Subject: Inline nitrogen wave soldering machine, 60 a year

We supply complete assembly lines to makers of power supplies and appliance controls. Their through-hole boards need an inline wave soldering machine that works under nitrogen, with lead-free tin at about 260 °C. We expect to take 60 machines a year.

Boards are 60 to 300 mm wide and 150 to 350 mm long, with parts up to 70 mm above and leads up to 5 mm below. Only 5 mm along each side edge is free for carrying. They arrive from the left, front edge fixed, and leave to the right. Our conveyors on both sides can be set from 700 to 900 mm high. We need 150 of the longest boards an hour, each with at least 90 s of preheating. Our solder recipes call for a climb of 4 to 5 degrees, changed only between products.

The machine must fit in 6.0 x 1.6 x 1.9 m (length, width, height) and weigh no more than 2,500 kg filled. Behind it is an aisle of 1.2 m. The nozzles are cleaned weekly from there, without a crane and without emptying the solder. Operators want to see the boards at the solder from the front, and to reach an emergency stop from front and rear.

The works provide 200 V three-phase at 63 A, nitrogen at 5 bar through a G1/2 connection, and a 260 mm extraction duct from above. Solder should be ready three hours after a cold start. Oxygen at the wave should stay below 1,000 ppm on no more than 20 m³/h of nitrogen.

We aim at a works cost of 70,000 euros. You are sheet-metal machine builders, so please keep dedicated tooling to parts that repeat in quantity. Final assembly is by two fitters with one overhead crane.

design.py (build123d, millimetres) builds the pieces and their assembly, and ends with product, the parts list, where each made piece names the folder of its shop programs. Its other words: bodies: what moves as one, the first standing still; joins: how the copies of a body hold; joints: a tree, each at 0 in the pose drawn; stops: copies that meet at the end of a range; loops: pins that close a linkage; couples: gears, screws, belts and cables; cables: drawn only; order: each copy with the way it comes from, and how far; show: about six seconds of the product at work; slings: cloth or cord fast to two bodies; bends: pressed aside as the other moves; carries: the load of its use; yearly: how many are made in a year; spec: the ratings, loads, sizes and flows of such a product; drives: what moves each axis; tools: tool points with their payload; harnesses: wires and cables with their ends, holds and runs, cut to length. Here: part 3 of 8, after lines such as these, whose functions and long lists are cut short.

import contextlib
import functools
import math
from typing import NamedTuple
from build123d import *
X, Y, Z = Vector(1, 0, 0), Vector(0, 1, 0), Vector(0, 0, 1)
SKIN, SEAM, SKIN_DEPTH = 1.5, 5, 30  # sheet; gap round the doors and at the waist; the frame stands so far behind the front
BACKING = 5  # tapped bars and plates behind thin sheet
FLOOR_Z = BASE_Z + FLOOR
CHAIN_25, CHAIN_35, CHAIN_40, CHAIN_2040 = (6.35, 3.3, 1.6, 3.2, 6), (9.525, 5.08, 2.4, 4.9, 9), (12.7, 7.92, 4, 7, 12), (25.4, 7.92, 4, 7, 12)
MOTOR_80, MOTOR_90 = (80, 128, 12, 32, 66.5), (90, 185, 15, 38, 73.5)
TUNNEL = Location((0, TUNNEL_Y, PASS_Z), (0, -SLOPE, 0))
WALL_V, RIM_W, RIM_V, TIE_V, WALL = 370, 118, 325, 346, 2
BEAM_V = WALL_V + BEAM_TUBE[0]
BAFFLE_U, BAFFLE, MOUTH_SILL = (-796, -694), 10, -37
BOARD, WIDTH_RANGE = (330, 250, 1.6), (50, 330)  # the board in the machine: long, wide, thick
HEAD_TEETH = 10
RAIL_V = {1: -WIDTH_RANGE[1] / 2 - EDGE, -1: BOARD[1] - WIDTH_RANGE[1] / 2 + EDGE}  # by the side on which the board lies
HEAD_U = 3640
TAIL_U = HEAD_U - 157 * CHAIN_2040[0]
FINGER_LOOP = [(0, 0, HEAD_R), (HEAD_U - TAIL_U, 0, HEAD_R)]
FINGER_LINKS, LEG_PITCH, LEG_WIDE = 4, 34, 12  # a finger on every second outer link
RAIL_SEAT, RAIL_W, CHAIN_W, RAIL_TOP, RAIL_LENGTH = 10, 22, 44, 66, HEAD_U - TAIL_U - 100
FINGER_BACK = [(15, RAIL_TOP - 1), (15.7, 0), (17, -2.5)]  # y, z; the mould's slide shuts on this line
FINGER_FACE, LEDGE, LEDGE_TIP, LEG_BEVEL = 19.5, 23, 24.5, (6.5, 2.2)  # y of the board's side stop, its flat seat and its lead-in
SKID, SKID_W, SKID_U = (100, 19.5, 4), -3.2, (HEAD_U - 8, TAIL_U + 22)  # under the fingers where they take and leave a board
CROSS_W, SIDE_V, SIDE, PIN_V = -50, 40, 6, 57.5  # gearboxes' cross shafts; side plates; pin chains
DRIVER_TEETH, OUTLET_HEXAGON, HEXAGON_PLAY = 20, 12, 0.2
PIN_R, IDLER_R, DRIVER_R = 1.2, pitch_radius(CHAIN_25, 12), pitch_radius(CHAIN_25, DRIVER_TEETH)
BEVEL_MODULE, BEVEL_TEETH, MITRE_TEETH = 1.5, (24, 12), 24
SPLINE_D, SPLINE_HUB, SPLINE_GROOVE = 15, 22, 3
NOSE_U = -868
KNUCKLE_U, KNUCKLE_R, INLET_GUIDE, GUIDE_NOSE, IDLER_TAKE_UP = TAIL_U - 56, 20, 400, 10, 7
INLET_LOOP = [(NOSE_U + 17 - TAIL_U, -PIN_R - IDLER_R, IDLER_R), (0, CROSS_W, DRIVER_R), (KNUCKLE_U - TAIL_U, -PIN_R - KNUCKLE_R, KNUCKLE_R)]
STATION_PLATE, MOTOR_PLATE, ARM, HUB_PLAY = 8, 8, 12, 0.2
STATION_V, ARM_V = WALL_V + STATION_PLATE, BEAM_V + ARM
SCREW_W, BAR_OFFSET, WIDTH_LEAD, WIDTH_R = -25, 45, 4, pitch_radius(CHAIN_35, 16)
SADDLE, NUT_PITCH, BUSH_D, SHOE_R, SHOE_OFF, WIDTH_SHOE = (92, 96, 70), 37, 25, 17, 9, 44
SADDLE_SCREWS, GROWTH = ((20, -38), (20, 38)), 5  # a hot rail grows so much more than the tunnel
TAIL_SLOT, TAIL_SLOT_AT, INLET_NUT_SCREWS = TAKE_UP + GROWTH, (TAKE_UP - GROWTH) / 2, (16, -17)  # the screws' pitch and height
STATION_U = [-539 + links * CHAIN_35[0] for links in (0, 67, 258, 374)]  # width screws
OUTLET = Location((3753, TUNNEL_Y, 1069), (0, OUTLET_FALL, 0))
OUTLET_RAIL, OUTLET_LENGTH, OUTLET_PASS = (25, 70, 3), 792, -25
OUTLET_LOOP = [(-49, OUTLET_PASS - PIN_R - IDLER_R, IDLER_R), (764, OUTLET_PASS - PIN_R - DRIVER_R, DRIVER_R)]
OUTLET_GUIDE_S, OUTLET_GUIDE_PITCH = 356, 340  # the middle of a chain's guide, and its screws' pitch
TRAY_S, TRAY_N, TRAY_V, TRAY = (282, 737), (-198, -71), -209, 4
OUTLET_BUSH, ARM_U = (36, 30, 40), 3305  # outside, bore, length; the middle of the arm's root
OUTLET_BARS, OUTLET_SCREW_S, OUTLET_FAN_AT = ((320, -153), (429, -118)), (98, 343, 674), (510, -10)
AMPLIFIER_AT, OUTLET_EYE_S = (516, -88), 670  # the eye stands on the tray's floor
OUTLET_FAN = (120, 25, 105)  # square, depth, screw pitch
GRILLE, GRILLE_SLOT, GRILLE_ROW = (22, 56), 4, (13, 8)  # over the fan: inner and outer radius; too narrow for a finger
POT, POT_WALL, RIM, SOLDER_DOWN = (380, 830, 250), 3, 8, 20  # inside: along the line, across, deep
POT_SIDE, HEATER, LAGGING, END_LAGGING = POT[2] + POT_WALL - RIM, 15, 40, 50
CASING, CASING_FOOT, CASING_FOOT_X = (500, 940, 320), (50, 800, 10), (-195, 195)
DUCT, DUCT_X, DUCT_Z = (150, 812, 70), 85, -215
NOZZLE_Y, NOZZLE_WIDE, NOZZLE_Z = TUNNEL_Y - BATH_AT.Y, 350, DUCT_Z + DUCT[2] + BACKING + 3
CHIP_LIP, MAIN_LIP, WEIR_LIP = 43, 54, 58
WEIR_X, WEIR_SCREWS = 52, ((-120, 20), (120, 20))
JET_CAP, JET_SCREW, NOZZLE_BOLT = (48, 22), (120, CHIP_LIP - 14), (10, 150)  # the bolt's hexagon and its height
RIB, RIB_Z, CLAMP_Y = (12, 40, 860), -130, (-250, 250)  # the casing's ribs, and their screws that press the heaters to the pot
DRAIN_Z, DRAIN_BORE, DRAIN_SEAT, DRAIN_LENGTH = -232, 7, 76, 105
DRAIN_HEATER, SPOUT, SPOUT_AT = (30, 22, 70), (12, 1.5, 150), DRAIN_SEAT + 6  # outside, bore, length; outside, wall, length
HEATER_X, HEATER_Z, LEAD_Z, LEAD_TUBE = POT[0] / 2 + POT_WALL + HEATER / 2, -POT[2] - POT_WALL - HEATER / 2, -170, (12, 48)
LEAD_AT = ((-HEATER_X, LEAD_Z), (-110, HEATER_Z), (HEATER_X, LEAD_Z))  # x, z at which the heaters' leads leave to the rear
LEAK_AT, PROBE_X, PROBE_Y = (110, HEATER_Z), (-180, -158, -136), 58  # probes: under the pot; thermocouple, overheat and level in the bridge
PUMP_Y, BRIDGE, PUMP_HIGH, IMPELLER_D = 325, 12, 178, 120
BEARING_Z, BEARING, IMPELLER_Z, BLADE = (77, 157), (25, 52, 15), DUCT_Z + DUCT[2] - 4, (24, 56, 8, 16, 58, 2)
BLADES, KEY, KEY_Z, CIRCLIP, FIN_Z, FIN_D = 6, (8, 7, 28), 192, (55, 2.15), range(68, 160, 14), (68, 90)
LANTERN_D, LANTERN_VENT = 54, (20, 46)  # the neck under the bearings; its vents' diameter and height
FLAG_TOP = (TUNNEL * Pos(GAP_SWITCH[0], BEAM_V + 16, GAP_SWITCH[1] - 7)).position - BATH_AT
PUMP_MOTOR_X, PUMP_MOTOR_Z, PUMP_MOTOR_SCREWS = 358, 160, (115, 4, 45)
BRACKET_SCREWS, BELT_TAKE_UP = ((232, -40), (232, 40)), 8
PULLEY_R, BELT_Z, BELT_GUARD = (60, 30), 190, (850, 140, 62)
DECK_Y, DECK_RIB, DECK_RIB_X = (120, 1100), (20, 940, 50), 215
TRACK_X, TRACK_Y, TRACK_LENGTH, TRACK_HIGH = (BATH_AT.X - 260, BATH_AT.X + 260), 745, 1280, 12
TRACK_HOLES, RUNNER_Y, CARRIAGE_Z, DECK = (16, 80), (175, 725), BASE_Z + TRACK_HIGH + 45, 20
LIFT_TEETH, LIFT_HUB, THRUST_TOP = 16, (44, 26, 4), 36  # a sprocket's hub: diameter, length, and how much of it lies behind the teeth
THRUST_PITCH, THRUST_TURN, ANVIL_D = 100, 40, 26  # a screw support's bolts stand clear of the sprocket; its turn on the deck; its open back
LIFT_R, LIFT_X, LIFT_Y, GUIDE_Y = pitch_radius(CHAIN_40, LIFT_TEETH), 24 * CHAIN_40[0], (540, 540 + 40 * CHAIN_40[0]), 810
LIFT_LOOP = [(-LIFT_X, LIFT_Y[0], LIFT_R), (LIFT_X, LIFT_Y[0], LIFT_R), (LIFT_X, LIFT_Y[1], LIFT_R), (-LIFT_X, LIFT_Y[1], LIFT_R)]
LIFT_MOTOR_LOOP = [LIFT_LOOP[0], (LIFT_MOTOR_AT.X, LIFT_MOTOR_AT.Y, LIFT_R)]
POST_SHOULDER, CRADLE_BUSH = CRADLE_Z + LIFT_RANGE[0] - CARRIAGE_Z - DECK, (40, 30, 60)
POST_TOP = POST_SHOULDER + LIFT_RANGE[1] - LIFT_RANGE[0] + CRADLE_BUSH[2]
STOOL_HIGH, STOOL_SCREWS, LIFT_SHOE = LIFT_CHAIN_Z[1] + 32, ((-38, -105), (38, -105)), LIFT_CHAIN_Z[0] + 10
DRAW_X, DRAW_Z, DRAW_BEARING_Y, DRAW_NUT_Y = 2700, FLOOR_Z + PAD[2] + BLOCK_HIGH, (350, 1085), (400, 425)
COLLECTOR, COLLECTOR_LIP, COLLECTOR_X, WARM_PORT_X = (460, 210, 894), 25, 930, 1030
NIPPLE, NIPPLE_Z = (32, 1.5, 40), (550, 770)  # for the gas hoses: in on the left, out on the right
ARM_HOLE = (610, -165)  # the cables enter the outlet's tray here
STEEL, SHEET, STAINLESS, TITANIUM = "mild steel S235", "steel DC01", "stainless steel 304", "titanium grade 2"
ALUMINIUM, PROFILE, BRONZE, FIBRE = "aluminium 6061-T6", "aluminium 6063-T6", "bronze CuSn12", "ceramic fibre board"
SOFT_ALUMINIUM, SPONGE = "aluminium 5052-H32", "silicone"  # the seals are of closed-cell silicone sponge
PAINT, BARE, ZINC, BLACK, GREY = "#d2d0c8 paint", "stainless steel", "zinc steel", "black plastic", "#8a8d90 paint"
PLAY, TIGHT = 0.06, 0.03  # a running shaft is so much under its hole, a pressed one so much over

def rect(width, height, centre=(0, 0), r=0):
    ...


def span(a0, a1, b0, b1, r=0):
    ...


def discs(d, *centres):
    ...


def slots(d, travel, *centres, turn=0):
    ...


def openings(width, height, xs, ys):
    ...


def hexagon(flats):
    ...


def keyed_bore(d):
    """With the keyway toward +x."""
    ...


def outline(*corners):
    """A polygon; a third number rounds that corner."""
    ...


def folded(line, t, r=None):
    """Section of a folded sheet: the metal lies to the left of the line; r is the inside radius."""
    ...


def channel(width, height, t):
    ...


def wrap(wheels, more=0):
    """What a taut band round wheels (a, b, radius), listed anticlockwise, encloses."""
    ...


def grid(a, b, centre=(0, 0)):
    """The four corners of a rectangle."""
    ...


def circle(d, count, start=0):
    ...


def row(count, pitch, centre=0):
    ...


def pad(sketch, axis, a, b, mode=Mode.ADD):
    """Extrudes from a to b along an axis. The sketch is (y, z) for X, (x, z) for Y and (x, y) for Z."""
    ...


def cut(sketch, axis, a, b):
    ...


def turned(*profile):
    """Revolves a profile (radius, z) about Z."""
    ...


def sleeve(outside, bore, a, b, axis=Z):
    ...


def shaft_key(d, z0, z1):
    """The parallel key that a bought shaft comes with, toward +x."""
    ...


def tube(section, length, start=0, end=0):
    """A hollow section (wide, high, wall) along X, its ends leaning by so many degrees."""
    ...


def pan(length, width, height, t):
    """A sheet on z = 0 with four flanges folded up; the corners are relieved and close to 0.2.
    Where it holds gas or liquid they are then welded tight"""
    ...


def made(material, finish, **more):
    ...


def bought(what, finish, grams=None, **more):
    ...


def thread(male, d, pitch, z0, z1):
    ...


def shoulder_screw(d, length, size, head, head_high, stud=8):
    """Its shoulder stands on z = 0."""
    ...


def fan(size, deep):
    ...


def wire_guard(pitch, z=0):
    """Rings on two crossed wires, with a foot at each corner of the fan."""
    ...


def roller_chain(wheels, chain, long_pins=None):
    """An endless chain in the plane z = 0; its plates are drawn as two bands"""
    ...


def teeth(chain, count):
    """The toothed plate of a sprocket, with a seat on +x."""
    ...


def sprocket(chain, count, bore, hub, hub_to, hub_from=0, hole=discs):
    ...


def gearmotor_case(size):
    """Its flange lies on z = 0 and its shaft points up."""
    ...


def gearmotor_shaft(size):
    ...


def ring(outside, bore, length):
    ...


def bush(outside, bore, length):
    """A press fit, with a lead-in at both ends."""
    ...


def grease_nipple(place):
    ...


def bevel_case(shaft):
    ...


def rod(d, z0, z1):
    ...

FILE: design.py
def bevel_shaft(count, mate, length, d=12):
    """A shaft with a straight bevel gear; the cones' apex is the origin, and a tooth stands on +x."""
    cone, far = math.degrees(math.atan2(count, mate)), BEVEL_MODULE / 2 * math.hypot(count, mate)
    half = [(0.76, -1.5), (0.76, -0.4), (0.71, 0), (0.54, 0.5), (0.28, 0.95)]
    flank = [(t * BEVEL_MODULE, n * BEVEL_MODULE) for t, n in half + [(-t, n) for t, n in half[::-1]]]
    near_root, root = (tuple((Vector(-1.3 * BEVEL_MODULE, 0, far) * share).rotate(Axis.Y, cone))[::2] for share in (0.7, 1))
    with BuildPart() as p:
        turned((0, near_root[1]), near_root, root, (root[0], root[1] + 3), (d / 2, root[1] + 3), (d / 2, length), (0, length))
        tooth = loft([Rot(0, cone, 0) * Pos(0, 0, far * share) * outline(*[(n * share, t * share) for t, n in flank])
                      for share in (0.72, 0.98)], ruled=True, mode=Mode.PRIVATE)
        with PolarLocations(0, count):
            add(tooth)
    return p.part


def spline_grooves(play=0):
    return discs(SPLINE_GROOVE - play, *circle(SPLINE_D + 0.6, 6, 30))


HEAD_GEARS, TAIL_GEARS = "sliding mitre gearbox pair 1:1 on spline shaft 15", "bevel gearbox 1:2, shafts 12"


@bought(HEAD_GEARS, "aluminium", 750)
def make_head_gearbox():
    with BuildPart() as p:
        add(bevel_case(SPLINE_HUB))
        cut(discs(41), Z, CROSS_W - 21, CROSS_W + 22.5)
        cut(discs(40, (0, CROSS_W)), Y, 0, 22.5)
        cut(discs(SPLINE_D + 0.1, (0, CROSS_W)), Y, -25, 0)
    return p.part


@bought(HEAD_GEARS, "steel")
def make_head_shaft():
    return bevel_shaft(MITRE_TEETH, MITRE_TEETH, RAIL_TOP - CROSS_W)


@bought(HEAD_GEARS, "steel")
def make_spline_gear():
    """Slides along the spline shaft as the width is set."""
    with BuildPart() as p:
        add(bevel_shaft(MITRE_TEETH, MITRE_TEETH, SIDE_V - HUB_PLAY, SPLINE_HUB))
        cut(discs(SPLINE_D + 0.1) - spline_grooves(0.1), Z, 0, SIDE_V)
    return p.part


@bought(HEAD_GEARS, "steel")
def make_spline_shaft():
    start, end = RAIL_V[1] - 24, BEAM_V - 32
    with BuildPart() as p:
        add(rod(SPLINE_D, start, end))
        cut(spline_grooves(), Z, start, end - 60)
        shaft_key(SPLINE_D, end - 21, end - 1)
    return p.part


@bought(TAIL_GEARS, "aluminium", 600)
def make_tail_gearbox():
    with BuildPart() as p:
        add(bevel_case(12))
        cut(discs(44), Z, CROSS_W - 25, CROSS_W + 14)
        cut(discs(26, (0, CROSS_W)), Y, 0, 23)
    return p.part


@bought(TAIL_GEARS, "steel")
def make_tail_shaft():
    return bevel_shaft(*BEVEL_TEETH, RAIL_TOP - CROSS_W)


@bought(TAIL_GEARS, "steel")
def make_inlet_shaft():
    return bevel_shaft(*BEVEL_TEETH[::-1], PIN_V + 14)


@bought("stainless sprocket C2040, 10 teeth, bore 12", BARE)
def make_finger_sprocket():
    return sprocket(CHAIN_2040, HEAD_TEETH, 12, 36, RAIL_TOP - CHAIN_W)


@bought("stainless double-pitch chain C2040 with extended pins, 8230 long", BARE, 4900)
def make_finger_chain():
    return roller_chain(FINGER_LOOP, CHAIN_2040, [(4, CHAIN_2040[3], 19)])


@made("PEEK", "#c9b49a plastic")  # the grade with 30% glass fibre
def make_finger():
    """Sits on two chain pins; the board's edge, at y = 20, lies on the flat ledges of its two legs, whose tips lift a board that has dipped.
    The legs' outer corners are bevelled, so that they clear that edge as they swing round a sprocket."""
    seat, (back, top), half = CHAIN_W + CHAIN_2040[3], FINGER_BACK[0], (LEG_PITCH + LEG_WIDE) / 2
    pins, sole = [(x, 0) for x in row(2, CHAIN_2040[0])], FINGER_BACK[-1][1]
    fork = span(-half, half, -5, top + 1) - span(LEG_WIDE - half, half - LEG_WIDE, -20, top - 20, 5)
    front = (LEDGE_TIP, sole), (LEDGE_TIP, sole + 0.5), (LEDGE, 0), (FINGER_FACE, 0), (FINGER_FACE, 3), (19, 6), (19, top)
    with BuildPart() as p:
        extrude(Plane.XZ.offset(-back) * fork, back - LEDGE_TIP - 0.5, taper=1.5)  # past the tip, to be trimmed
        pad(outline(*FINGER_BACK, *front), X, -half, half, Mode.INTERSECT)
        for side in (-1, 1):
            cut(outline((side * (half - LEG_BEVEL[0]), FINGER_FACE), (side * half, FINGER_FACE), (side * half, FINGER_FACE - LEG_BEVEL[1])), Z, 0, top)
        pad(outline((-18, -5, 4), (18, -5, 4), (half - 1, back + 1), (1 - half, back + 1)), Z, top - 3, top)
        fillet(p.edges().sort_by_distance((0, back, top - 3))[0], 1.5)
        for x, _ in pins:
            extrude(Pos(x, 0, top - 3) * discs(9), seat + 3 - top, taper=1)
            extrude(Pos(x, 0, top - 3) * span(-1.3, 1.3, 0, back + 1), -9, taper=1)
            extrude(Pos(x, 0, seat + 6) * discs(3.9), -6, taper=-1, mode=Mode.SUBTRACT)
        cut(discs(3.9, *pins), Z, seat, top - 1.8)
    return p.part


@bought("printed board assembly 330 x 250 x 1.6", "#1f7a4a plastic", 450, prop=True)
def make_board():
    with BuildPart() as p:
        pad(rect(*BOARD[:2]), Z, 0, BOARD[2])
        pad(discs(22, *grid(60, 130, (-90, 0))), Z, BOARD[2], 28)
        pad(rect(48, 44, (60, 55)) + rect(48, 44, (60, -55)), Z, BOARD[2], 30)
        pad(rect(12, 110, (140, 0)), Z, BOARD[2], 14)
    return p.part


# ---------------------------------------------------------------- width setting

def saddle(screw_bore, bar_bore):
    """A rail is clamped to the saddle at its head, and slides in the slots of the others as it warms."""
    (long, wide, high), top = SADDLE, RAIL_W - SCREW_W
    with BuildPart() as p:
        pad(span(-20, 20, top - high, top) + span(-wide / 2, wide / 2, top - RAIL_SEAT, top), X, -26, long - 26)
        cut(discs(screw_bore) + discs(bar_bore, (BAR_OFFSET, 0)), Y, -20, 20)
        cut(slots(6.6, 2 * GROWTH, *SADDLE_SCREWS), Z, top - RAIL_SEAT, top)
    return p.part


@made(ALUMINIUM, "aluminium")
def make_fixed_saddle():
    return saddle(18, 20)


@made(ALUMINIUM, "aluminium")
def make_moving_saddle():
    return saddle(28, BUSH_D)


@bought("stainless shoulder screw 6.5 x 10, M5 x 8", BARE, 6, threads=thread(True, 5, 0.8, 0, -8))
def make_saddle_screw():
    """Its shoulder is up to 0.25 over length, so it guides and doesn't clamp."""
    return shoulder_screw(6.5, RAIL_SEAT, 5, 10, 4.5)


@bought("stainless shoulder screw 5 x 6, M4", BARE, 3, threads=thread(True, 4, 0.7, 0, -8))
def make_nut_screw():
    return shoulder_screw(5, SIDE, 4, 9, 4)


@made(BRONZE, "bronze")
def make_guide_bush():
    return bush(BUSH_D, 20, 40)


@made(STAINLESS, BARE)
def make_guide_bar():
    return rod(20 - PLAY, -STATION_V, WALL_V - WALL)


@made(BRONZE, "bronze")
def make_screw_bush():
    with BuildPart() as p:
        turned((6, -10), (9.5, -10), (10 + TIGHT / 2, -9), (10 + TIGHT / 2, 0), (14, 0), (14, 2), (6, 2))
    return p.part


WIDTH_SCREW = "stainless lead screw Tr16x4 with machined ends and bronze flange nut"


def width_screw(front_end):
    pad(discs(16), Z, 3 - WALL_V, WALL_V - 3)
    pad(discs(12 - PLAY), Z, front_end, WALL_V + 25)


@bought(WIDTH_SCREW, BARE)
def make_width_screw():
    with BuildPart() as p:
        width_screw(-WALL_V - 55)
    return p.part


@bought(WIDTH_SCREW, BARE)
def make_crank_screw():
    with BuildPart() as p:
        width_screw(-WALL_V - 108)
        pad(rect(8, 8), Z, -WALL_V - 124, -WALL_V - 108)
    return p.part


def flange_nut(bore, body, flange, thick, length):
    with BuildPart() as p:
        sleeve(flange, bore + 0.1, 0, thick)
        sleeve(body - 0.1, bore + 0.1, thick - length, 0)
        if thick > 8:
            grease_nipple(Location((0, flange / 2, thick / 2), (-90, 0, 0)))
    return p.part


@bought(WIDTH_SCREW, "bronze")
def make_width_nut():
    return flange_nut(16, 28, 46, 6, 35)


@bought("sprocket 35, 16 teeth, bore 12", "blackened steel")
def make_width_sprocket():
    return sprocket(CHAIN_35, 16, 12, 30, 16)


def width_chain(k):
    return roller_chain([(0, 0, WIDTH_R), (STATION_U[k + 1] - STATION_U[k], 0, WIDTH_R)], CHAIN_35)


@bought("roller chain 35, 150 links", "steel", 470)
def make_first_width_chain():
    return width_chain(0)


@bought("roller chain 35, 398 links", "steel", 1250)
def make_second_width_chain():
    return width_chain(1)


@bought("roller chain 35, 248 links", "steel", 780)
def make_third_width_chain():
    return width_chain(2)


def chain_shoe(deep):
    """An eccentric: it is turned about its screw until it takes up a chain's slack."""
    with BuildPart() as p:
        turned((0, 0), (SHOE_R - 1, 0), (SHOE_R, 1), (SHOE_R, deep - 1), (SHOE_R - 1, deep), (0, deep))
    return p.part


@made(BRONZE, "bronze")
def make_width_shoe():
    return chain_shoe(WIDTH_SHOE)


@made(BRONZE, "bronze")
def make_lift_shoe():
    return chain_shoe(LIFT_SHOE)


@made(STAINLESS, BARE)
def make_width_motor_plate():
    with BuildPart() as p:
        pad(span(-44, 44, -44, 125, 4) - discs(20), Y, 0, MOTOR_PLATE)
    return p.part


SMALL_MOTOR = "reversible geared motor 200 V 25 W, 80 square"


@bought(SMALL_MOTOR + ", 15:1", GREY, 2100)
def make_width_motor():
    return gearmotor_case(MOTOR_80)


@bought(SMALL_MOTOR + ", 15:1", "steel", 50)
def make_width_motor_shaft():
    return gearmotor_shaft(MOTOR_80)


CONVEYOR_MOTOR = "speed-controlled geared motor 200 V 60 W, 90 square, 180:1, with encoder"


@bought(CONVEYOR_MOTOR, GREY, 4300)
def make_conveyor_motor():
    return gearmotor_case(MOTOR_90)


@bought(CONVEYOR_MOTOR, "steel", 80)
def make_conveyor_motor_shaft():
    return gearmotor_shaft(MOTOR_90)


@bought("torque limiting coupling 5-20 N m, set to 8, bores 15 with keyways", "blackened steel", 520)
def make_torque_limiter():
    with BuildPart() as p:
        turned((7.5, 0), (17, 0), (17, 14), (27, 14), (27, 32), (17, 32), (17, 46), (7.5, 46))
        cut(keyed_bore(15), Z, 0, 46)
    return p.part


# ---------------------------------------------------------------- inlet and outlet conveyors

@made(STAINLESS, BARE)
def make_inlet_side_plate():
    """About the tail sprocket's axis; it ducks under the fingers as they come round. If it is leant on, its foot meets the mouth plate."""
    corners = [(NOSE_U, -22), (-811, -24), (-800, MOUTH_SILL + 1.5), (-760, MOUTH_SILL + 1.5), (-570, -62), (KNUCKLE_U - 22, -75), (TAIL_U + 25, -75),
               (TAIL_U + 25, SKID_W), (KNUCKLE_U - 8, SKID_W), (KNUCKLE_U - 22, 30), (-823, 30), (NOSE_U, 14)]
    station, (pitch, low), (idler_u, idler_w, _) = STATION_U[0] - TAIL_U + TAIL_SLOT_AT, INLET_NUT_SCREWS, INLET_LOOP[0]
    with BuildPart() as p:
        pad(outline(*[(u - TAIL_U, w, 2) for u, w in corners]), Y, -SIDE / 2, SIDE / 2)
        cut(discs(16, (0, CROSS_W)) + slots(17, TAIL_SLOT, (station, SCREW_W)), Y, -SIDE, SIDE)
        cut(slots(5.2, pitch + TAIL_SLOT, (station, SCREW_W + low)), Y, -SIDE, SIDE)
        cut(slots(6.2, IDLER_TAKE_UP, (idler_u + 1 - IDLER_TAKE_UP / 2, idler_w)), Y, -SIDE, SIDE)
    return p.part


@made(STAINLESS, BARE)
def make_board_skid():
    """Bears a short board's edge between a pin chain and the next finger."""
    return slab(*SKID)


def chain_guide(length):
    with BuildPart() as p:
        pad(span(-7.5, 7.5, -10, 0), X, -length / 2, length / 2)
    return p.part


@made(BRONZE, "bronze")
def make_inlet_chain_guide():
    """Its round nose turns the chain down to the driver."""
    r, end = KNUCKLE_R - CHAIN_25[4] / 2, INLET_GUIDE / 2
    with BuildPart() as p:
        add(chain_guide(INLET_GUIDE))
        pad(discs(2 * r, (end, -r)) & span(end, end + GUIDE_NOSE, -10, 1), Y, -7.5, 7.5)
    return p.part


@made(BRONZE, "bronze")
def make_outlet_chain_guide():
    return chain_guide(756)


EDGE_PINS = [(2 * PIN_R, -8, -CHAIN_25[3]), (2 * PIN_R, CHAIN_25[3], 8)]  # the board lies on these


@bought("stainless pin chain 25, inlet, 176 links", BARE, 170)
def make_inlet_chain():
    return roller_chain(INLET_LOOP, CHAIN_25, EDGE_PINS)


@bought("stainless pin chain 25 with silicone-sleeved pins, outlet", BARE, 290)
def make_outlet_chain():
    """On bare pins a board would slide down the slope."""
    return roller_chain(OUTLET_LOOP, CHAIN_25, EDGE_PINS)


@bought("stainless sprocket 25, 20 teeth, bore 12", BARE)
def make_inlet_sprocket():
    return sprocket(CHAIN_25, DRIVER_TEETH, 12, 26, 14)


@bought("idler sprocket 25, 12 teeth, with plain bearing 8", BARE)
def make_idler_sprocket():
    return sprocket(CHAIN_25, 12, 8.1, 13, 8.3, -11.3)


@bought("ISO4032 M6", BARE)
def make_idler_nut():
    with BuildPart() as p:
        pad(hexagon(10) - discs(6), Z, 0, 5.2)
    return p.part


@made(BRONZE, "bronze")
def make_outlet_sprocket():
    """Slides on the hexagon shaft; its hub runs in the side plate."""
    with BuildPart() as p:
        teeth(CHAIN_25, DRIVER_TEETH)
        pad(discs(28), Z, SIDE_V + SIDE + HUB_PLAY - PIN_V, 0)
        pad(discs(20 - PLAY), Z, -32, 0)
        cut(hexagon(OUTLET_HEXAGON + HEXAGON_PLAY), Z, -32, 2)
    return p.part


@made(STAINLESS, BARE)
def make_outlet_shaft():
    with BuildPart() as p:
        pad(hexagon(OUTLET_HEXAGON), Z, RAIL_V[1] + 26, WALL_V + 10)
        pad(discs(12 - PLAY), Z, WALL_V + 10, WALL_V + 25)
    return p.part


def at_outlet(u, w):
    """A point of the tunnel's side view, in the outlet's."""
    s, _, n = (OUTLET.inverse() * TUNNEL * Pos(u, 0, w)).position
    return s, n


@made(STAINLESS, BARE)
def make_outlet_side_plate():
    root = [at_outlet(HEAD_U + u, w) for u, w in ((62, SKID_W), (-25, SKID_W), (-25, -76), (70, -76))]
    with BuildPart() as p:
        pad(outline(*root, (60, -70, 10), (284, -70, 5), (290, -180, 10), (455, -180, 10), (520, -70, 10), (OUTLET_LENGTH, -70, 2),
                    (OUTLET_LENGTH, -3, 2), (0, -3)), Y, -SIDE / 2, SIDE / 2)
        cut(discs(18, at_outlet(HEAD_U, CROSS_W)) + discs(OUTLET_BUSH[0], *OUTLET_BARS) + discs(20, OUTLET_LOOP[1][:2]), Y, -SIDE, SIDE)
    return p.part


@made(STAINLESS, BARE)
def make_outlet_arm():
    """Carries the outlet and both conveyor motors from the rear beam"""
    root = [at_outlet(u, w) for u, w in ((3480, 120), (3210, 120), (3210, 24), (3400, 10), (3590, -100))]
    with BuildPart() as p:
        pad(outline(*root, (TRAY_S[0], TRAY_N[0]), (TRAY_S[1], TRAY_N[0]), (810, -95), (810, -2, 4), (60, -2)), Y, 0, ARM)
        cut(discs(22, at_outlet(HEAD_U, CROSS_W), OUTLET_LOOP[1][:2]) + discs(32, ARM_HOLE), Y, 0, ARM)
    return p.part


@made(PROFILE, "aluminium")
def make_outlet_rail():
    with BuildPart() as p:
        tube(OUTLET_RAIL, OUTLET_LENGTH)
        cut(discs(34, (OUTLET_LOOP[1][0], OUTLET_LOOP[1][1] + OUTLET_RAIL[1] / 2)), Y, 0, OUTLET_RAIL[0])
        cut(discs(10, *[(s, 0.8) for s in row(3, OUTLET_GUIDE_PITCH, OUTLET_GUIDE_S)]), Y, 0, OUTLET_RAIL[0])  # room for the guide's screws
        cut(discs(10, *[(s, OUTLET_RAIL[1] / 2 - 20) for s in OUTLET_SCREW_S]), Y, -OUTLET_RAIL[0], 0)
    return p.part


@made(STAINLESS, BARE)
def make_outlet_fence():
    """Keeps hands from the boards on the rear side."""
    with BuildPart() as p:
        pad(span(60, TRAY_S[1], -29, 50, 5), Y, 0, WALL)
    return p.part


@made(SOFT_ALUMINIUM, "aluminium")
def make_outlet_tray():
    with BuildPart() as p:
        pad(Pos((BEAM_V + TRAY_V) / 2, 0) * channel(BEAM_V - TRAY_V, TRAY_N[1] - TRAY_N[0], TRAY), X, *TRAY_S)
        cut(discs(14, OUTLET_FAN_AT), Z, 0, TRAY)  # for the fan's lead, over its hub
        for s in row(*GRILLE_ROW):
            near, far = (round(math.sqrt(max(r * r - s * s, 9))) for r in GRILLE)
            cut(Pos(*OUTLET_FAN_AT) * openings(GRILLE_SLOT, far - near, [s], row(2, far + near)), Z, 0, TRAY)
        cut(Pos(0, -TRAY_N[0] - 2) * slots(14, 4, AMPLIFIER_AT, turn=90), Y, TRAY_V, 0)
        cut(Pos(0, -TRAY_N[0]) * (rect(50, 50, (TRAY_S[1], TRAY_N[1])) + discs(32, ARM_HOLE)), Y, 0, BEAM_V)
    return p.part


@made(STAINLESS, BARE)
def make_outlet_bar():
    return rod(OUTLET_BUSH[1] - PLAY, TRAY_V + TRAY, BEAM_V - TRAY)


@made(BRONZE, "bronze")
def make_outlet_bush():
    return bush(*OUTLET_BUSH)


@made(STAINLESS, BARE)
def make_bar_plate():
    with BuildPart() as p:
        pad(span(-30, 62, -32, 70, 12), Y, -3, 0)
    return p.part


@bought("star knob 32 with stud M8 x 16", BLACK, 25, threads=thread(True, 8, 1.25, 0, -16))
def make_star_knob():
    with BuildPart() as p:
        turned((0, -16), (4, -16), (4, 0), (8, 0), (8, 10), (16, 12), (16, 22, 3), (0, 22))
        cut(discs(10, *circle(36, 6)), Z, 10, 22)
    return p.part


@bought("photoelectric board sensor 24 V, M8 socket", BLACK, 30)
def make_board_sensor():
    """It looks through a hole in its seat."""
    with BuildPart() as p:
        pad(rect(36, 22, r=2), Z, 0, 12)
    return p.part


@bought("photoelectric amplifier 24 V for a separate head, M8 socket", BLACK, 30)
def make_sensor_amplifier():
    with BuildPart() as p:
        pad(rect(36, 22, r=2), Z, 0, 12)
    return p.part


@bought("reflective sensor head, range 200, stud M4, with lead", "nickel", 12, threads=thread(True, 4, 0.7, 0, -4))
def make_sensor_head():
    """It looks along its axis, up at the boards."""
    with BuildPart() as p:
        pad(discs(4), Z, -4, 0)
        pad(discs(12), Z, 0, 20)
        cut(discs(8), Z, 19, 20)
    return p.part


@bought("fan 120 x 120 x 25 with wire finger guard, 24 V 6 W", "black paint", 300)
def make_outlet_fan():
    size, deep, pitch = OUTLET_FAN
    with BuildPart() as p:
        add(fan(size, deep))
        wire_guard(pitch, deep)
    return p.part


@bought(SMALL_MOTOR + ", 75:1", GREY, 2200)
def make_outlet_motor():
    return gearmotor_case(MOTOR_80)


@bought(SMALL_MOTOR + ", 75:1", "steel", 50)
def make_outlet_motor_shaft():
    return gearmotor_shaft(MOTOR_80)


# ---------------------------------------------------------------- solder bath

@made(TITANIUM, "titanium")
def make_pot_shell():
    with BuildPart() as p:
        pad(channel(POT[0] + 2 * POT_WALL, POT_SIDE, POT_WALL), Y, -POT[1] / 2, POT[1] / 2)
    return p.part


def end_plate(wide, high, t, r, *ports):
    with BuildPart() as p:
        pad(outline((-wide / 2, high), (-wide / 2, 0, r), (wide / 2, 0, r), (wide / 2, high)), Y, -t / 2, t / 2)
        for d, z in ports:
            cut(discs(d, (0, z)), Y, -t / 2, t / 2)
    return p.part


@made(TITANIUM, "titanium")
def make_pot_end():
    return end_plate(POT[0] + 2 * POT_WALL, POT_SIDE, POT_WALL, 2 * POT_WALL)


@made(TITANIUM, "titanium")
def make_pot_back():
    return end_plate(POT[0] + 2 * POT_WALL, POT_SIDE, POT_WALL, 2 * POT_WALL, (26.2, DRAIN_Z + POT[2] + POT_WALL))


@made(TITANIUM, "titanium", threads=thread(False, 14, 1.5, 0, -18))
def make_drain_boss():
    with BuildPart() as p:
        turned((7, 0), (13, 0), (13, -POT_WALL), (15.5, -POT_WALL), (15.5, -18), (7, -18))  # tapped M14x1.5
    return p.part


@made(TITANIUM, "titanium", threads=thread(True, 14, 1.5, -16, -3) + thread(False, 12, 1.75, DRAIN_LENGTH, DRAIN_SEAT + 12))
def make_drain_body():
    """An angle valve: the stem shuts the bore, and the solder leaves by the spout underneath."""
    with BuildPart() as p:
        pad(hexagon(24), Z, DRAIN_HEATER[2], DRAIN_LENGTH)
        pad(discs(DRAIN_HEATER[1]), Z, 0, DRAIN_HEATER[2])
        turned((0, -16), (6, -16), (7, -15), (7, -3), (5.8, -3), (5.8, 0), (0, 0))
        cut(discs(DRAIN_BORE), Z, -16, DRAIN_SEAT)
        cut(discs(10.2), Z, DRAIN_SEAT, DRAIN_LENGTH)
        cut(discs(12), Z, DRAIN_SEAT + 12, DRAIN_LENGTH)  # tapped M12
        cut(discs(DRAIN_BORE, (0, SPOUT_AT)), Y, 0, 12)
    return p.part


@bought("coil heater sleeve 24 V 50 W, bore 22 x 70, with thermostat 300 C and lead", BARE, 140)
def make_drain_heater():
    """Is switched on to drain the pot, and brings the seat from 180 to 270 C. Otherwise a frozen plug backs the seat."""
    return ring(*DRAIN_HEATER)


@made(TITANIUM, "titanium")
def make_drain_spout():
    """Leads the solder down past the hand and the cable shelf."""
    d, wall, length = SPOUT
    return ring(d, d - 2 * wall, length)


@made(TITANIUM, "titanium", threads=thread(True, 12, 1.75, 15, 33))
def make_drain_stem():
    """Its cone lies on the seat at z = 0; a tommy bar turns it."""
    with BuildPart() as p:
        turned((0, -1.5), (2, -1.5), (4.5, 1), (4.5, 15), (6, 16.5), (6, 33), (4.5, 33), (4.5, 37), (9, 37), (9, 50), (0, 50))
        cut(discs(6, (0, 43.5)), X, -9, 9)
    return p.part


@made(TITANIUM, "titanium")
def make_pot_rim():
    with BuildPart() as p:
        pad(rect(CASING[0] + 40, CASING[1], r=6) - rect(*POT[:2], r=1), Z, -RIM, 0)
    return p.part


@made(STAINLESS, BARE)
def make_bath_casing():
    half, top = CASING[0] / 2, CASING[2] - RIM - WALL
    with BuildPart() as p:
        pad(folded([(-half - 20, top), (-half, top), (-half, 0), (half, 0), (half, top), (half + 20, top)], WALL),
            Y, WALL - CASING[1] / 2, CASING[1] / 2 - WALL)
    return p.part


@made(STAINLESS, BARE)
def make_casing_end():
    return end_plate(CASING[0], CASING[2] - RIM, WALL, 2 * WALL)


@made(STAINLESS, BARE)
def make_casing_back():
    """Thick enough to be tapped for the glands."""
    return end_plate(CASING[0], CASING[2] - RIM, 2 * WALL, 2 * WALL, (32, DRAIN_Z + CASING[2]))


@made(STAINLESS, BARE)
def make_casing_rib():
    """Takes the heaters' clamp screws, and at its ends the eye bolts that the bath is lifted by."""
    with BuildPart() as p:
        pad(span(0, RIB[0], -RIB[1] / 2, RIB[1] / 2), Y, -RIB[2] / 2, RIB[2] / 2)
    return p.part


def slab(a, b, thick):
    with BuildPart() as p:
        pad(rect(a, b), Z, 0, thick)
    return p.part

@made(STAINLESS, BARE)
def make_casing_foot():
    return slab(*CASING_FOOT)


@made(FIBRE, "#e8e4da plastic")
def make_floor_lagging():
    return slab(CASING[0] - 8, CASING[1] - 2 * WALL, END_LAGGING)


@made(FIBRE, "#e8e4da plastic")
def make_side_lagging():
    with BuildPart() as p:
        add(slab(POT_SIDE + HEATER, CASING[1] - 2 * WALL, LAGGING))
        cut(discs(28, *[(0, y) for y in CLAMP_Y]), Z, 0, LAGGING)
    return p.part


@made(FIBRE, "#e8e4da plastic")
def make_end_lagging():
    return slab(POT[0] + 2 * (POT_WALL + HEATER), POT_SIDE + HEATER, END_LAGGING)


@made(FIBRE, "#e8e4da plastic")
def make_back_lagging():
    """Its y is counted from the pot's rim."""
    half = POT[0] / 2 + POT_WALL + HEATER
    with BuildPart() as p:
        pad(span(-half, half, -RIM - POT_SIDE - HEATER, -RIM) - discs(32, (0, DRAIN_Z), *LEAD_AT, LEAK_AT), Z, 0, END_LAGGING)
    return p.part


def plate_heater(wide, lead_x):
    """Its leads pass the lagging in a tube, which butts on their gland."""
    half, (d, length) = POT[1] / 2 + POT_WALL, LEAD_TUBE
    with BuildPart() as p:
        pad(rect(wide, 2 * half), Z, 0, HEATER)
        pad(discs(d, (lead_x, HEATER / 2)), Y, half, half + length)
    return p.part


@bought("cast-in plate heater 200 V 3 kW, 836 x 245 x 15, with lead tube", "aluminium", 8800)
def make_side_heater():
    return plate_heater(POT_SIDE, -RIM - POT_SIDE / 2 - LEAD_Z)


@bought("cast-in plate heater 200 V 3 kW, 836 x 416 x 15, with lead tube", "aluminium", 14200)
def make_floor_heater():
    return plate_heater(2 * HEATER_X + HEATER, LEAD_AT[1][0])


@made(TITANIUM, "titanium")
def make_pump_duct():
    with BuildPart() as p:
        pad(channel(DUCT[0], DUCT[2], WALL), Y, -DUCT[1] / 2, DUCT[1] / 2)
        cut(discs(70, (0, PUMP_Y)), Z, 0, WALL)
    return p.part


@made(TITANIUM, "titanium")
def make_duct_roof():
    with BuildPart() as p:
        pad(rect(*DUCT[:2]) - discs(IMPELLER_D + 4, (0, PUMP_Y)) - rect(76, NOZZLE_WIDE, (0, NOZZLE_Y), 4), Z, 0, BACKING)
    return p.part


@made(TITANIUM, "titanium")
def make_duct_hanger():
    """Closes the duct's end and hangs it from the rim."""
    with BuildPart() as p:
        pad(folded([(36, POT_WALL), (0, POT_WALL), (0, DUCT_Z)], POT_WALL), X, -DUCT[0] / 2, DUCT[0] / 2)
    return p.part


@made(TITANIUM, "titanium")
def make_flow_baffle():
    """Evens the flow, and is the nozzle's flange."""
    with BuildPart() as p:
        pad(rect(120, NOZZLE_WIDE + 50, r=4) - discs(10, *[(x, y) for x in row(4, 16) for y in row(21, 16)]), Z, -3, 0)
    return p.part


@made(TITANIUM, "titanium")
def make_chip_wall():
    with BuildPart() as p:
        pad(folded([(40, NOZZLE_Z), (40, -20), (22, CHIP_LIP - 24), (22, CHIP_LIP - 2 * WALL)], WALL), Y, -NOZZLE_WIDE / 2, NOZZLE_WIDE / 2)
    return p.part


@made(TITANIUM, "titanium")
def make_jet_plate():
    """Its rows of holes throw the turbulent wave. It caps the nozzle and comes off for cleaning; drawn as it is folded, top down."""
    holes = [(x, y) for x, count in ((-10, 33), (0, 34), (10, 33)) for y in row(count, 10)]
    with BuildPart() as p:
        pad(channel(*JET_CAP, WALL), Y, 0.5 - NOZZLE_WIDE / 2, NOZZLE_WIDE / 2 - 0.5)
        cut(discs(5, *holes), Z, 0, WALL)
    return p.part


@made(TITANIUM, "titanium", threads=thread(True, 6, 1, -10, -2))
def make_nozzle_bolt():
    """Its hexagon stands 33 out of the solder, so that a nozzle comes out of the full pot."""
    with BuildPart() as p:
        pad(hexagon(NOZZLE_BOLT[0]), Z, 0, NOZZLE_BOLT[1])
        turned((0, -10), (2.2, -10), (3, -9.2), (3, -2), (2.3, -2), (2.3, 0), (0, 0))
    return p.part


@made(TITANIUM, "titanium")
def make_chip_cheek():
    """Ends flush with the jet plate, since the rear rail's returning fingers pass over it."""
    with BuildPart() as p:
        pad(outline((-42, NOZZLE_Z), (42, NOZZLE_Z), (42, CHIP_LIP, 22), (-42, CHIP_LIP, 22)), Y, -1, 1)
    return p.part


@made(TITANIUM, "titanium")
def make_main_front_wall():
    with BuildPart() as p:
        pad(folded([(-30, MAIN_LIP - WALL), (-30, 20), (-40, -20), (-40, NOZZLE_Z)], WALL), Y, -NOZZLE_WIDE / 2, NOZZLE_WIDE / 2)
    return p.part


@made(TITANIUM, "titanium")
def make_wave_apron():
    """The smooth wave falls over it, against the boards."""
    with BuildPart() as p:
        pad(folded([(-24, MAIN_LIP), (-80, MAIN_LIP), (-80, -35)], WALL, 46), Y, -NOZZLE_WIDE / 2, NOZZLE_WIDE / 2)
    return p.part


@made(TITANIUM, "titanium")
def make_main_rear_wall():
    """Wall and back plate in one; its lip carries the weir."""
    line = [(40, NOZZLE_Z), (40, -30), (10, 14), (10, 38), (WEIR_X - WALL, 38), (WEIR_X - WALL, 12)]
    with BuildPart() as p:
        pad(folded(line, WALL), Y, -NOZZLE_WIDE / 2, NOZZLE_WIDE / 2)
    return p.part


@made(TITANIUM, "titanium")
def make_weir_plate():
    """Is set in its slots so that a thin stream leaves to the rear at the boards' speed."""
    with BuildPart() as p:
        pad(span(0.5 - NOZZLE_WIDE / 2, NOZZLE_WIDE / 2 - 0.5, 6, WEIR_LIP, 1) - slots(5.5, 8, *WEIR_SCREWS, turn=90), X, WEIR_X, WEIR_X + WALL)
    return p.part


@made(TITANIUM, "titanium")
def make_weir_bar():
    with BuildPart() as p:
        pad(span(-140, 140, 12, 28), X, WEIR_X - WALL - BACKING, WEIR_X - WALL)
    return p.part


@made(TITANIUM, "titanium")
def make_main_cheek():
    """Its top follows the slope, flush with the apron's crest."""
    with BuildPart() as p:
        pad(outline((-42, NOZZLE_Z), (42, NOZZLE_Z), (56, -20), (56, WEIR_LIP + 2, 4), (-34, MAIN_LIP), (-82, MAIN_LIP - 4, 4), (-82, -37)), Y, -1, 1)
    return p.part


@made(STAINLESS, BARE)
def make_pump_bridge():
    with BuildPart() as p:
        pad(rect(CASING[0] + 40, 150, r=6) - discs(34, (-DUCT_X, 0), (DUCT_X, 0)), Z, 0, BRIDGE)
    return p.part


@made(STAINLESS, BARE)
def make_height_flag():
    """Its top trips the tunnel's gap switch when the nozzles stand at their working height."""
    return slab(30, 3, round(FLAG_TOP.Z) - BRIDGE)


@made("steel C45", "nickel")
def make_pump_housing():
    """A thin, vented neck stands the bearings 97 over the solder, and the fins keep them near 110 C.
    The upper bearing locates the shaft, in a K6 seat under a circlip; the lower, hotter one slides in an H7 seat."""
    seat, slide, groove = BEARING[1] / 2 - 0.005, BEARING[1] / 2 + 0.01, BEARING_Z[1] + BEARING[2]
    neck, root, tip = (d / 2 for d in (LANTERN_D, *FIN_D))
    fins = [corner for z in FIN_Z for corner in ((root, z), (tip, z), (tip, z + 5), (root, z + 5))]
    with BuildPart() as p:
        turned((23, BRIDGE), (64, BRIDGE), (65, BRIDGE + 1), (65, 24), (neck, 24), (neck, FIN_Z[0]), *fins[1:], (root, PUMP_HIGH - 1),
               (root - 1, PUMP_HIGH), (seat + 0.5, PUMP_HIGH), (seat, PUMP_HIGH - 1), (seat, BEARING_Z[0]), (23, BEARING_Z[0]))
        cut(discs(2 * slide), Z, BEARING_Z[0], BEARING_Z[1] - 1)
        cut(discs(BEARING[1] + 1), Z, BEARING_Z[0] + BEARING[2] + 1, BEARING_Z[1] - 1)
        cut(discs(CIRCLIP[0]), Z, groove, groove + CIRCLIP[1])  # DIN 472
        for axis in (X, Y):
            cut(discs(LANTERN_VENT[0], (0, LANTERN_VENT[1])), axis, -root, root)
    return p.part


@bought("internal retaining clip DIN 472 52 x 2", "blackened steel", material="spring steel", flexible=True)
def make_bearing_circlip():
    with BuildPart() as p:
        pad(discs(CIRCLIP[0]) - discs(48, (0, 1.2)) - span(-6, 6, 0, 30), Z, 0, 2)
    return p.part


PUMP_BEARING = "BEARING 6205 2Z C4, with grease for 200 C"


@bought(PUMP_BEARING, "steel")
def make_bearing_outer():
    return ring(52, 33.8, 15)


@bought(PUMP_BEARING, "steel")
def make_bearing_inner():
    return ring(33.6, 25, 15)


@made(STAINLESS, BARE)
def make_bearing_spacer():
    return ring(31, 25.2, BEARING_Z[1] - BEARING_Z[0] - BEARING[2])


@made(TITANIUM, "titanium", threads=thread(True, 20, 1, BELT_Z + 31, BELT_Z + 21))
def make_pump_shaft():
    """The nut draws pulley, inner rings and spacer against its shoulder."""
    r, neck = BEARING[0] / 2, BELT_Z + 18
    with BuildPart() as p:
        turned((0, IMPELLER_Z), (9, IMPELLER_Z), (9.95, IMPELLER_Z + 1), (9.95, IMPELLER_Z + 22), (15, IMPELLER_Z + 22), (15, BEARING_Z[0]),
               (r, BEARING_Z[0]), (r, neck - 2), (r - 0.7, neck), (9.2, neck), (9.2, neck + 3), (10, neck + 3), (10, neck + 12), (9, neck + 13),
               (0, neck + 13))
        cut(slots(KEY[0], KEY[2] - KEY[0], (0, KEY_Z), turn=90), X, r - 4, r)  # DIN 6885
    return p.part


@bought("parallel key DIN 6885 A 8 x 7 x 28", "steel")
def make_pump_key():
    with BuildPart() as p:
        pad(slots(KEY[0], KEY[2] - KEY[0], (0, 0), turn=90), X, 0, KEY[1])
    return p.part


@bought("self-locking shaft nut M20x1, 32 x 7", "blackened steel", threads=thread(False, 20, 1, 0, 7))
def make_shaft_nut():
    with BuildPart() as p:
        sleeve(32, 20, 0, 7)
        cut(Sketch([rect(4, 4, place).face() for place in circle(32, 4)]), Z, 0, 7)
    return p.part


@made(TITANIUM, "titanium")
def make_impeller():
    """Its back plate closes the hole in the duct's roof."""
    with BuildPart() as p:
        sleeve(IMPELLER_D, 20, 0, 6)
        sleeve(40, 20, 6, 22)
        pad(Sketch([(Rot(0, 0, 360 * k / BLADES) * span(*BLADE[:4], BLADE[5])).face() for k in range(BLADES)]), Z, -BLADE[4], 0)
    return p.part


@made(STEEL, GREY)
def make_pump_motor_bracket():
    with BuildPart() as p:
        pad(folded([(212, BRIDGE), (268, BRIDGE), (268, PUMP_MOTOR_Z), (468, PUMP_MOTOR_Z)], 6, 8), Y, -78, 78)
        cut(discs(95.5, (PUMP_MOTOR_X, 0)), Z, PUMP_MOTOR_Z, PUMP_MOTOR_Z + 6)  # IEC 60072 flange FT115
        cut(slots(9, BELT_TAKE_UP, *BRACKET_SCREWS), Z, BRIDGE, BRIDGE + 6)  # it slides to tighten the belt
    return p.part


PUMP_MOTOR = "three-phase motor 200 V 0.4 kW, four poles, frame 71, face flange 140"


@bought(PUMP_MOTOR, "#4d6478 paint", 7400)
def make_pump_motor():
    with BuildPart() as p:
        turned((0, -215), (68, -215, 14), (68, -150), (60, -150), (60, -10), (70, -10), (70, 0), (47.5, 0),
               (47.5, 3), (7.05, 3), (7.05, -30), (0, -30))
        pad(Sketch([(Rot(0, 0, 20 * k) * span(58, 68, -1.5, 1.5)).face() for k in range(18)]), Z, -150, -25)
        pad(span(-38, 38, 55, 105, 5), Z, -120, -40)
    return p.part


@bought(PUMP_MOTOR, "steel", 100)
def make_pump_motor_shaft():
    with BuildPart() as p:
        add(rod(14, -30, 30))
        shaft_key(14, 5, 27)
    return p.part


def pulley(r, count, hole, hub_d, hub_to):
    with BuildPart() as p:
        pad(discs(2 * r) - discs(3.2, *circle(2 * r - 1, count)), Z, -8.5, 8.5)
        for side in (-1, 1):
            pad(discs(2 * r + 8), Z, side * 8.5, side * 10)
        pad(discs(hub_d), Z, 0, hub_to)
        cut(hole, Z, -30, 30)
    return p.part


@bought("timing pulley 5M, 76 teeth, bore 25 with keyway", "aluminium")
def make_pump_pulley():
    with BuildPart() as p:
        add(pulley(PULLEY_R[0], 76, discs(BEARING[0]), 45, 22))
        sleeve(33, BEARING[0], BEARING_Z[1] + BEARING[2] - BELT_Z, 0)
        cut(span(0, 15.8, -KEY[0] / 2, KEY[0] / 2), Z, -30, 30)
    return p.part


@bought("timing pulley 5M, 38 teeth, bore 14 with keyway", "aluminium")
def make_motor_pulley():
    return pulley(PULLEY_R[1], 38, keyed_bore(14), 32, -23)


@bought("timing belt 5M 835 x 15, heat resistant", "black rubber", 50, material="rubber HNBR")
def make_pump_belt():
    wheels = [(0, 0, PULLEY_R[0]), (PUMP_MOTOR_X - DUCT_X, 0, PULLEY_R[1])]
    with BuildPart() as p:
        pad(wrap(wheels, 2) - wrap(wheels), Z, -7.5, 7.5)
    return p.part


@made(STAINLESS, BARE)
def make_belt_guard():
    with BuildPart() as p:
        pan(*BELT_GUARD, SKIN)
    return p.part


# ---------------------------------------------------------------- lift and draw-out

GUIDE = "profile rail guide size 30 x 1280 with two sealed runner blocks"


@bought(GUIDE, "steel", 5700)
def make_profile_rail():
    with BuildPart() as p:
        pad(span(-14, 14, 0, 26) - rect(6, 6, (-14, 16)) - rect(6, 6, (14, 16)), Y, -TRACK_LENGTH / 2, TRACK_LENGTH / 2)
        cut(discs(14, *[(0, y) for y in row(*TRACK_HOLES)]), Z, 14, 26)
    return p.part


@bought(GUIDE, "steel", 880)
def make_runner_block():
    with BuildPart() as p:
        pad(span(-30, 30, 6, 45) - span(-14.05, 14.05, 0, 26.05) + rect(5.9, 5.9, (-14, 16)) + rect(5.9, 5.9, (14, 16)), Y, -36, 36)
        pad(span(-29, 29, 7, 44) - span(-14.05, 14.05, 0, 26.05), Y, -48, 48)  # end caps with wipers
        grease_nipple(Location((0, 48, 36), (-90, 0, 0)))
    return p.part


@made(STEEL, GREY)
def make_carriage_deck():
    """Slings go through its windows, as through the cradle's."""
    with BuildPart() as p:
        pad(span(-350, 350, *DECK_Y, 15) - span(-200, 200, 420, 980, 40) - span(20, 200, 190, 340, 30), Z, 0, DECK)
        cut(discs(30, (-LIFT_X, GUIDE_Y), (LIFT_X, GUIDE_Y)), Z, 0, DECK)
    return p.part


@made(STEEL, GREY)
def make_deck_rib():
    """Makes the deck twelve times as stiff where the bath overhangs the runner blocks, which then take forces and hardly any moment."""
    return slab(*DECK_RIB)


@made(STEEL, GREY)
def make_bath_cradle():
    with BuildPart() as p:
        pad(span(-350, 350, 440, 1240, 15) - span(-150, 150, 620, 970, 40) - span(-150, 150, 1090, 1180, 30), Z, 0, DECK)
        cut(discs(36, *[wheel[:2] for wheel in LIFT_LOOP]) + discs(CRADLE_BUSH[0], (-LIFT_X, GUIDE_Y), (LIFT_X, GUIDE_Y)), Z, 0, DECK)
    return p.part


@made("steel C45", "chrome")
def make_guide_post():
    """The cradle comes down onto its shoulder."""
    tight, free = 15 + TIGHT / 2, 15 - PLAY / 2
    with BuildPart() as p:
        turned((0, -DECK), (14, -DECK), (tight, 2 - DECK), (tight, 0), (20, 0), (20, POST_SHOULDER), (free, POST_SHOULDER),
               (free, POST_TOP - 2), (14, POST_TOP), (0, POST_TOP))
    return p.part


@made(BRONZE, "bronze")
def make_cradle_bush():
    return bush(*CRADLE_BUSH)


@made(STEEL, ZINC)
def make_post_washer():
    with BuildPart() as p:
        pad(discs(42), Z, 0, 5)
    return p.part


THRUST = "two-bolt flanged screw support with angular contact bearings, bore 20"


@bought(THRUST, "blackened steel", 750)
def make_thrust_housing():
    """Open at the back, where the press bears on the inner rings alone."""
    with BuildPart() as p:
        pad(wrap([(0, -THRUST_PITCH / 2, 12), (0, 0, 30), (0, THRUST_PITCH / 2, 12), (0, 0, 30)]), Z, 0, 12)
        pad(discs(57), Z, 12, 32)
        cut(discs(30.1), Z, 4, 32)
        cut(discs(ANVIL_D), Z, 0, 4)
    return p.part


@bought(THRUST, "steel", 120)
def make_thrust_sleeve():
    return ring(30, 20, THRUST_TOP - 4)


LIFT_SCREW = "lead screw Tr24x5 with machined ends and bronze flange nut"


def lift_screw(sprockets):
    """Its shoulder bears on the sprockets' hubs, and they on the thrust bearing."""
    shoulder = THRUST_TOP + sprockets * LIFT_HUB[1]
    with BuildPart() as p:
        turned((0, 6), (9, 6), (10, 7), (10, shoulder), (12, shoulder), (12, 388), (10, 390), (0, 390))
        shaft_key(20, THRUST_TOP + 1, shoulder - 1)
    return p.part


@bought(LIFT_SCREW, "steel")
def make_lift_screw():
    return lift_screw(1)


@bought(LIFT_SCREW, "steel")
def make_driven_lift_screw():
    return lift_screw(2)


@bought(LIFT_SCREW, "steel")
def make_draw_screw():
    reach = DRAW_BEARING_Y[1] - DRAW_BEARING_Y[0]
    with BuildPart() as p:
        turned((0, -48), (7.5, -48), (7.5, -22), (10, -22), (10, 15), (12, 15), (12, reach - 15), (10, reach - 15), (10, reach + 22), (0, reach + 22))
        shaft_key(15, -46, -26)
    return p.part


@bought(LIFT_SCREW, "bronze")
def make_lift_nut():
    return flange_nut(24, 36, 60, 10, 44)


def lift_sprocket(bore):
    d, length, behind = LIFT_HUB
    return sprocket(CHAIN_40, LIFT_TEETH, bore, d, length - behind, -behind, keyed_bore)


@bought("sprocket 40, 16 teeth, bore 20 with keyway", "blackened steel")
def make_lift_sprocket():
    return lift_sprocket(20)


@bought("sprocket 40, 16 teeth, bore 15 with keyway", "blackened steel")
def make_lift_motor_sprocket():
    return lift_sprocket(MOTOR_90[2])


@bought("roller chain 40, 192 links", "steel", 1550)
def make_lift_chain():
    return roller_chain(LIFT_LOOP, CHAIN_40)


@bought("roller chain 40, 66 links", "steel", 540)
def make_lift_motor_chain():
    return roller_chain(LIFT_MOTOR_LOOP, CHAIN_40)


@made(STEEL, GREY)
def make_lift_motor_stool():
    with BuildPart() as p:
        pad(folded([(-130, 0), (-60, 0), (-60, STOOL_HIGH - 6), (48, STOOL_HIGH - 6)], 6, 8), X, -55, 55)
        cut(discs(24), Z, STOOL_HIGH - 6, STOOL_HIGH)
        cut(slots(9, 10, *STOOL_SCREWS, turn=90), Z, 0, 6)  # it slides to tighten the chain
    return p.part


LIFT_MOTOR, DRAW_MOTOR = "brake geared motor 200 V 90 W, 90 square, 120:1, 30 N m", "reversible geared motor 200 V 60 W, 90 square, 15:1"


@bought(LIFT_MOTOR, GREY, 5200)
def make_lift_motor():
    return gearmotor_case(MOTOR_90)


@bought(LIFT_MOTOR, "steel", 80)
def make_lift_motor_shaft():
    return gearmotor_shaft(MOTOR_90)


@bought(DRAW_MOTOR, GREY, 4100)
def make_draw_motor():
    return gearmotor_case(MOTOR_90)


@bought(DRAW_MOTOR, "steel", 80)
def make_draw_motor_shaft():
    return gearmotor_shaft(MOTOR_90)


@made(STEEL, PAINT)
def make_draw_motor_bracket():
    with BuildPart() as p:
        pad(span(-50, 50, FLOOR_Z - DRAW_Z, 48, 3) - discs(24), Y, 0, MOTOR_PLATE)
    return p.part


@bought("jaw coupling 15 x 34 x 50 with keyways", "aluminium", 110)
def make_draw_coupling():
    with BuildPart() as p:
        turned((0, 0), (17, 0), (17, 19), (16, 19), (16, 31), (17, 31), (17, 50), (0, 50))
        cut(keyed_bore(15), Z, 0, 50)
    return p.part


@made(STEEL, GREY)
def make_draw_nut_arm():
    deck = CARRIAGE_Z + DECK - DRAW_Z
    with BuildPart() as p:
        pad(outline((-130, deck), (-66, deck), (-66, -31), (34, -31, 6), (34, deck + 20, 6), (-130, deck + 20)) - discs(36.5),
            Y, 0, DRAW_NUT_Y[1] - DRAW_NUT_Y[0])
    return p.part


@made(STEEL, PAINT)
def make_draw_stop():
    return slab(20, 20, 40)


# ---------------------------------------------------------------- washer

@made(STAINLESS, BARE)
def make_collector_base():
    return slab(COLLECTOR[0] + 60, COLLECTOR[1], 3)


@made(STAINLESS, BARE)
def make_collector_shell():
    """Open to the rear."""
    half, back = COLLECTOR[0] / 2, COLLECTOR[1] / 2 - WALL
    with BuildPart() as p:
        pad(folded([(COLLECTOR_LIP - half, back), (-half, back), (-half, -COLLECTOR[1] / 2), (half, -COLLECTOR[1] / 2),
                    (half, back), (half - COLLECTOR_LIP, back)], WALL), Z, 0, COLLECTOR[2])
        for side, z in zip((-1, 1), NIPPLE_Z):
            cut(discs(NIPPLE[0] - 2 * NIPPLE[1], (0, z - 3)), X, 0, side * half)
    return p.part
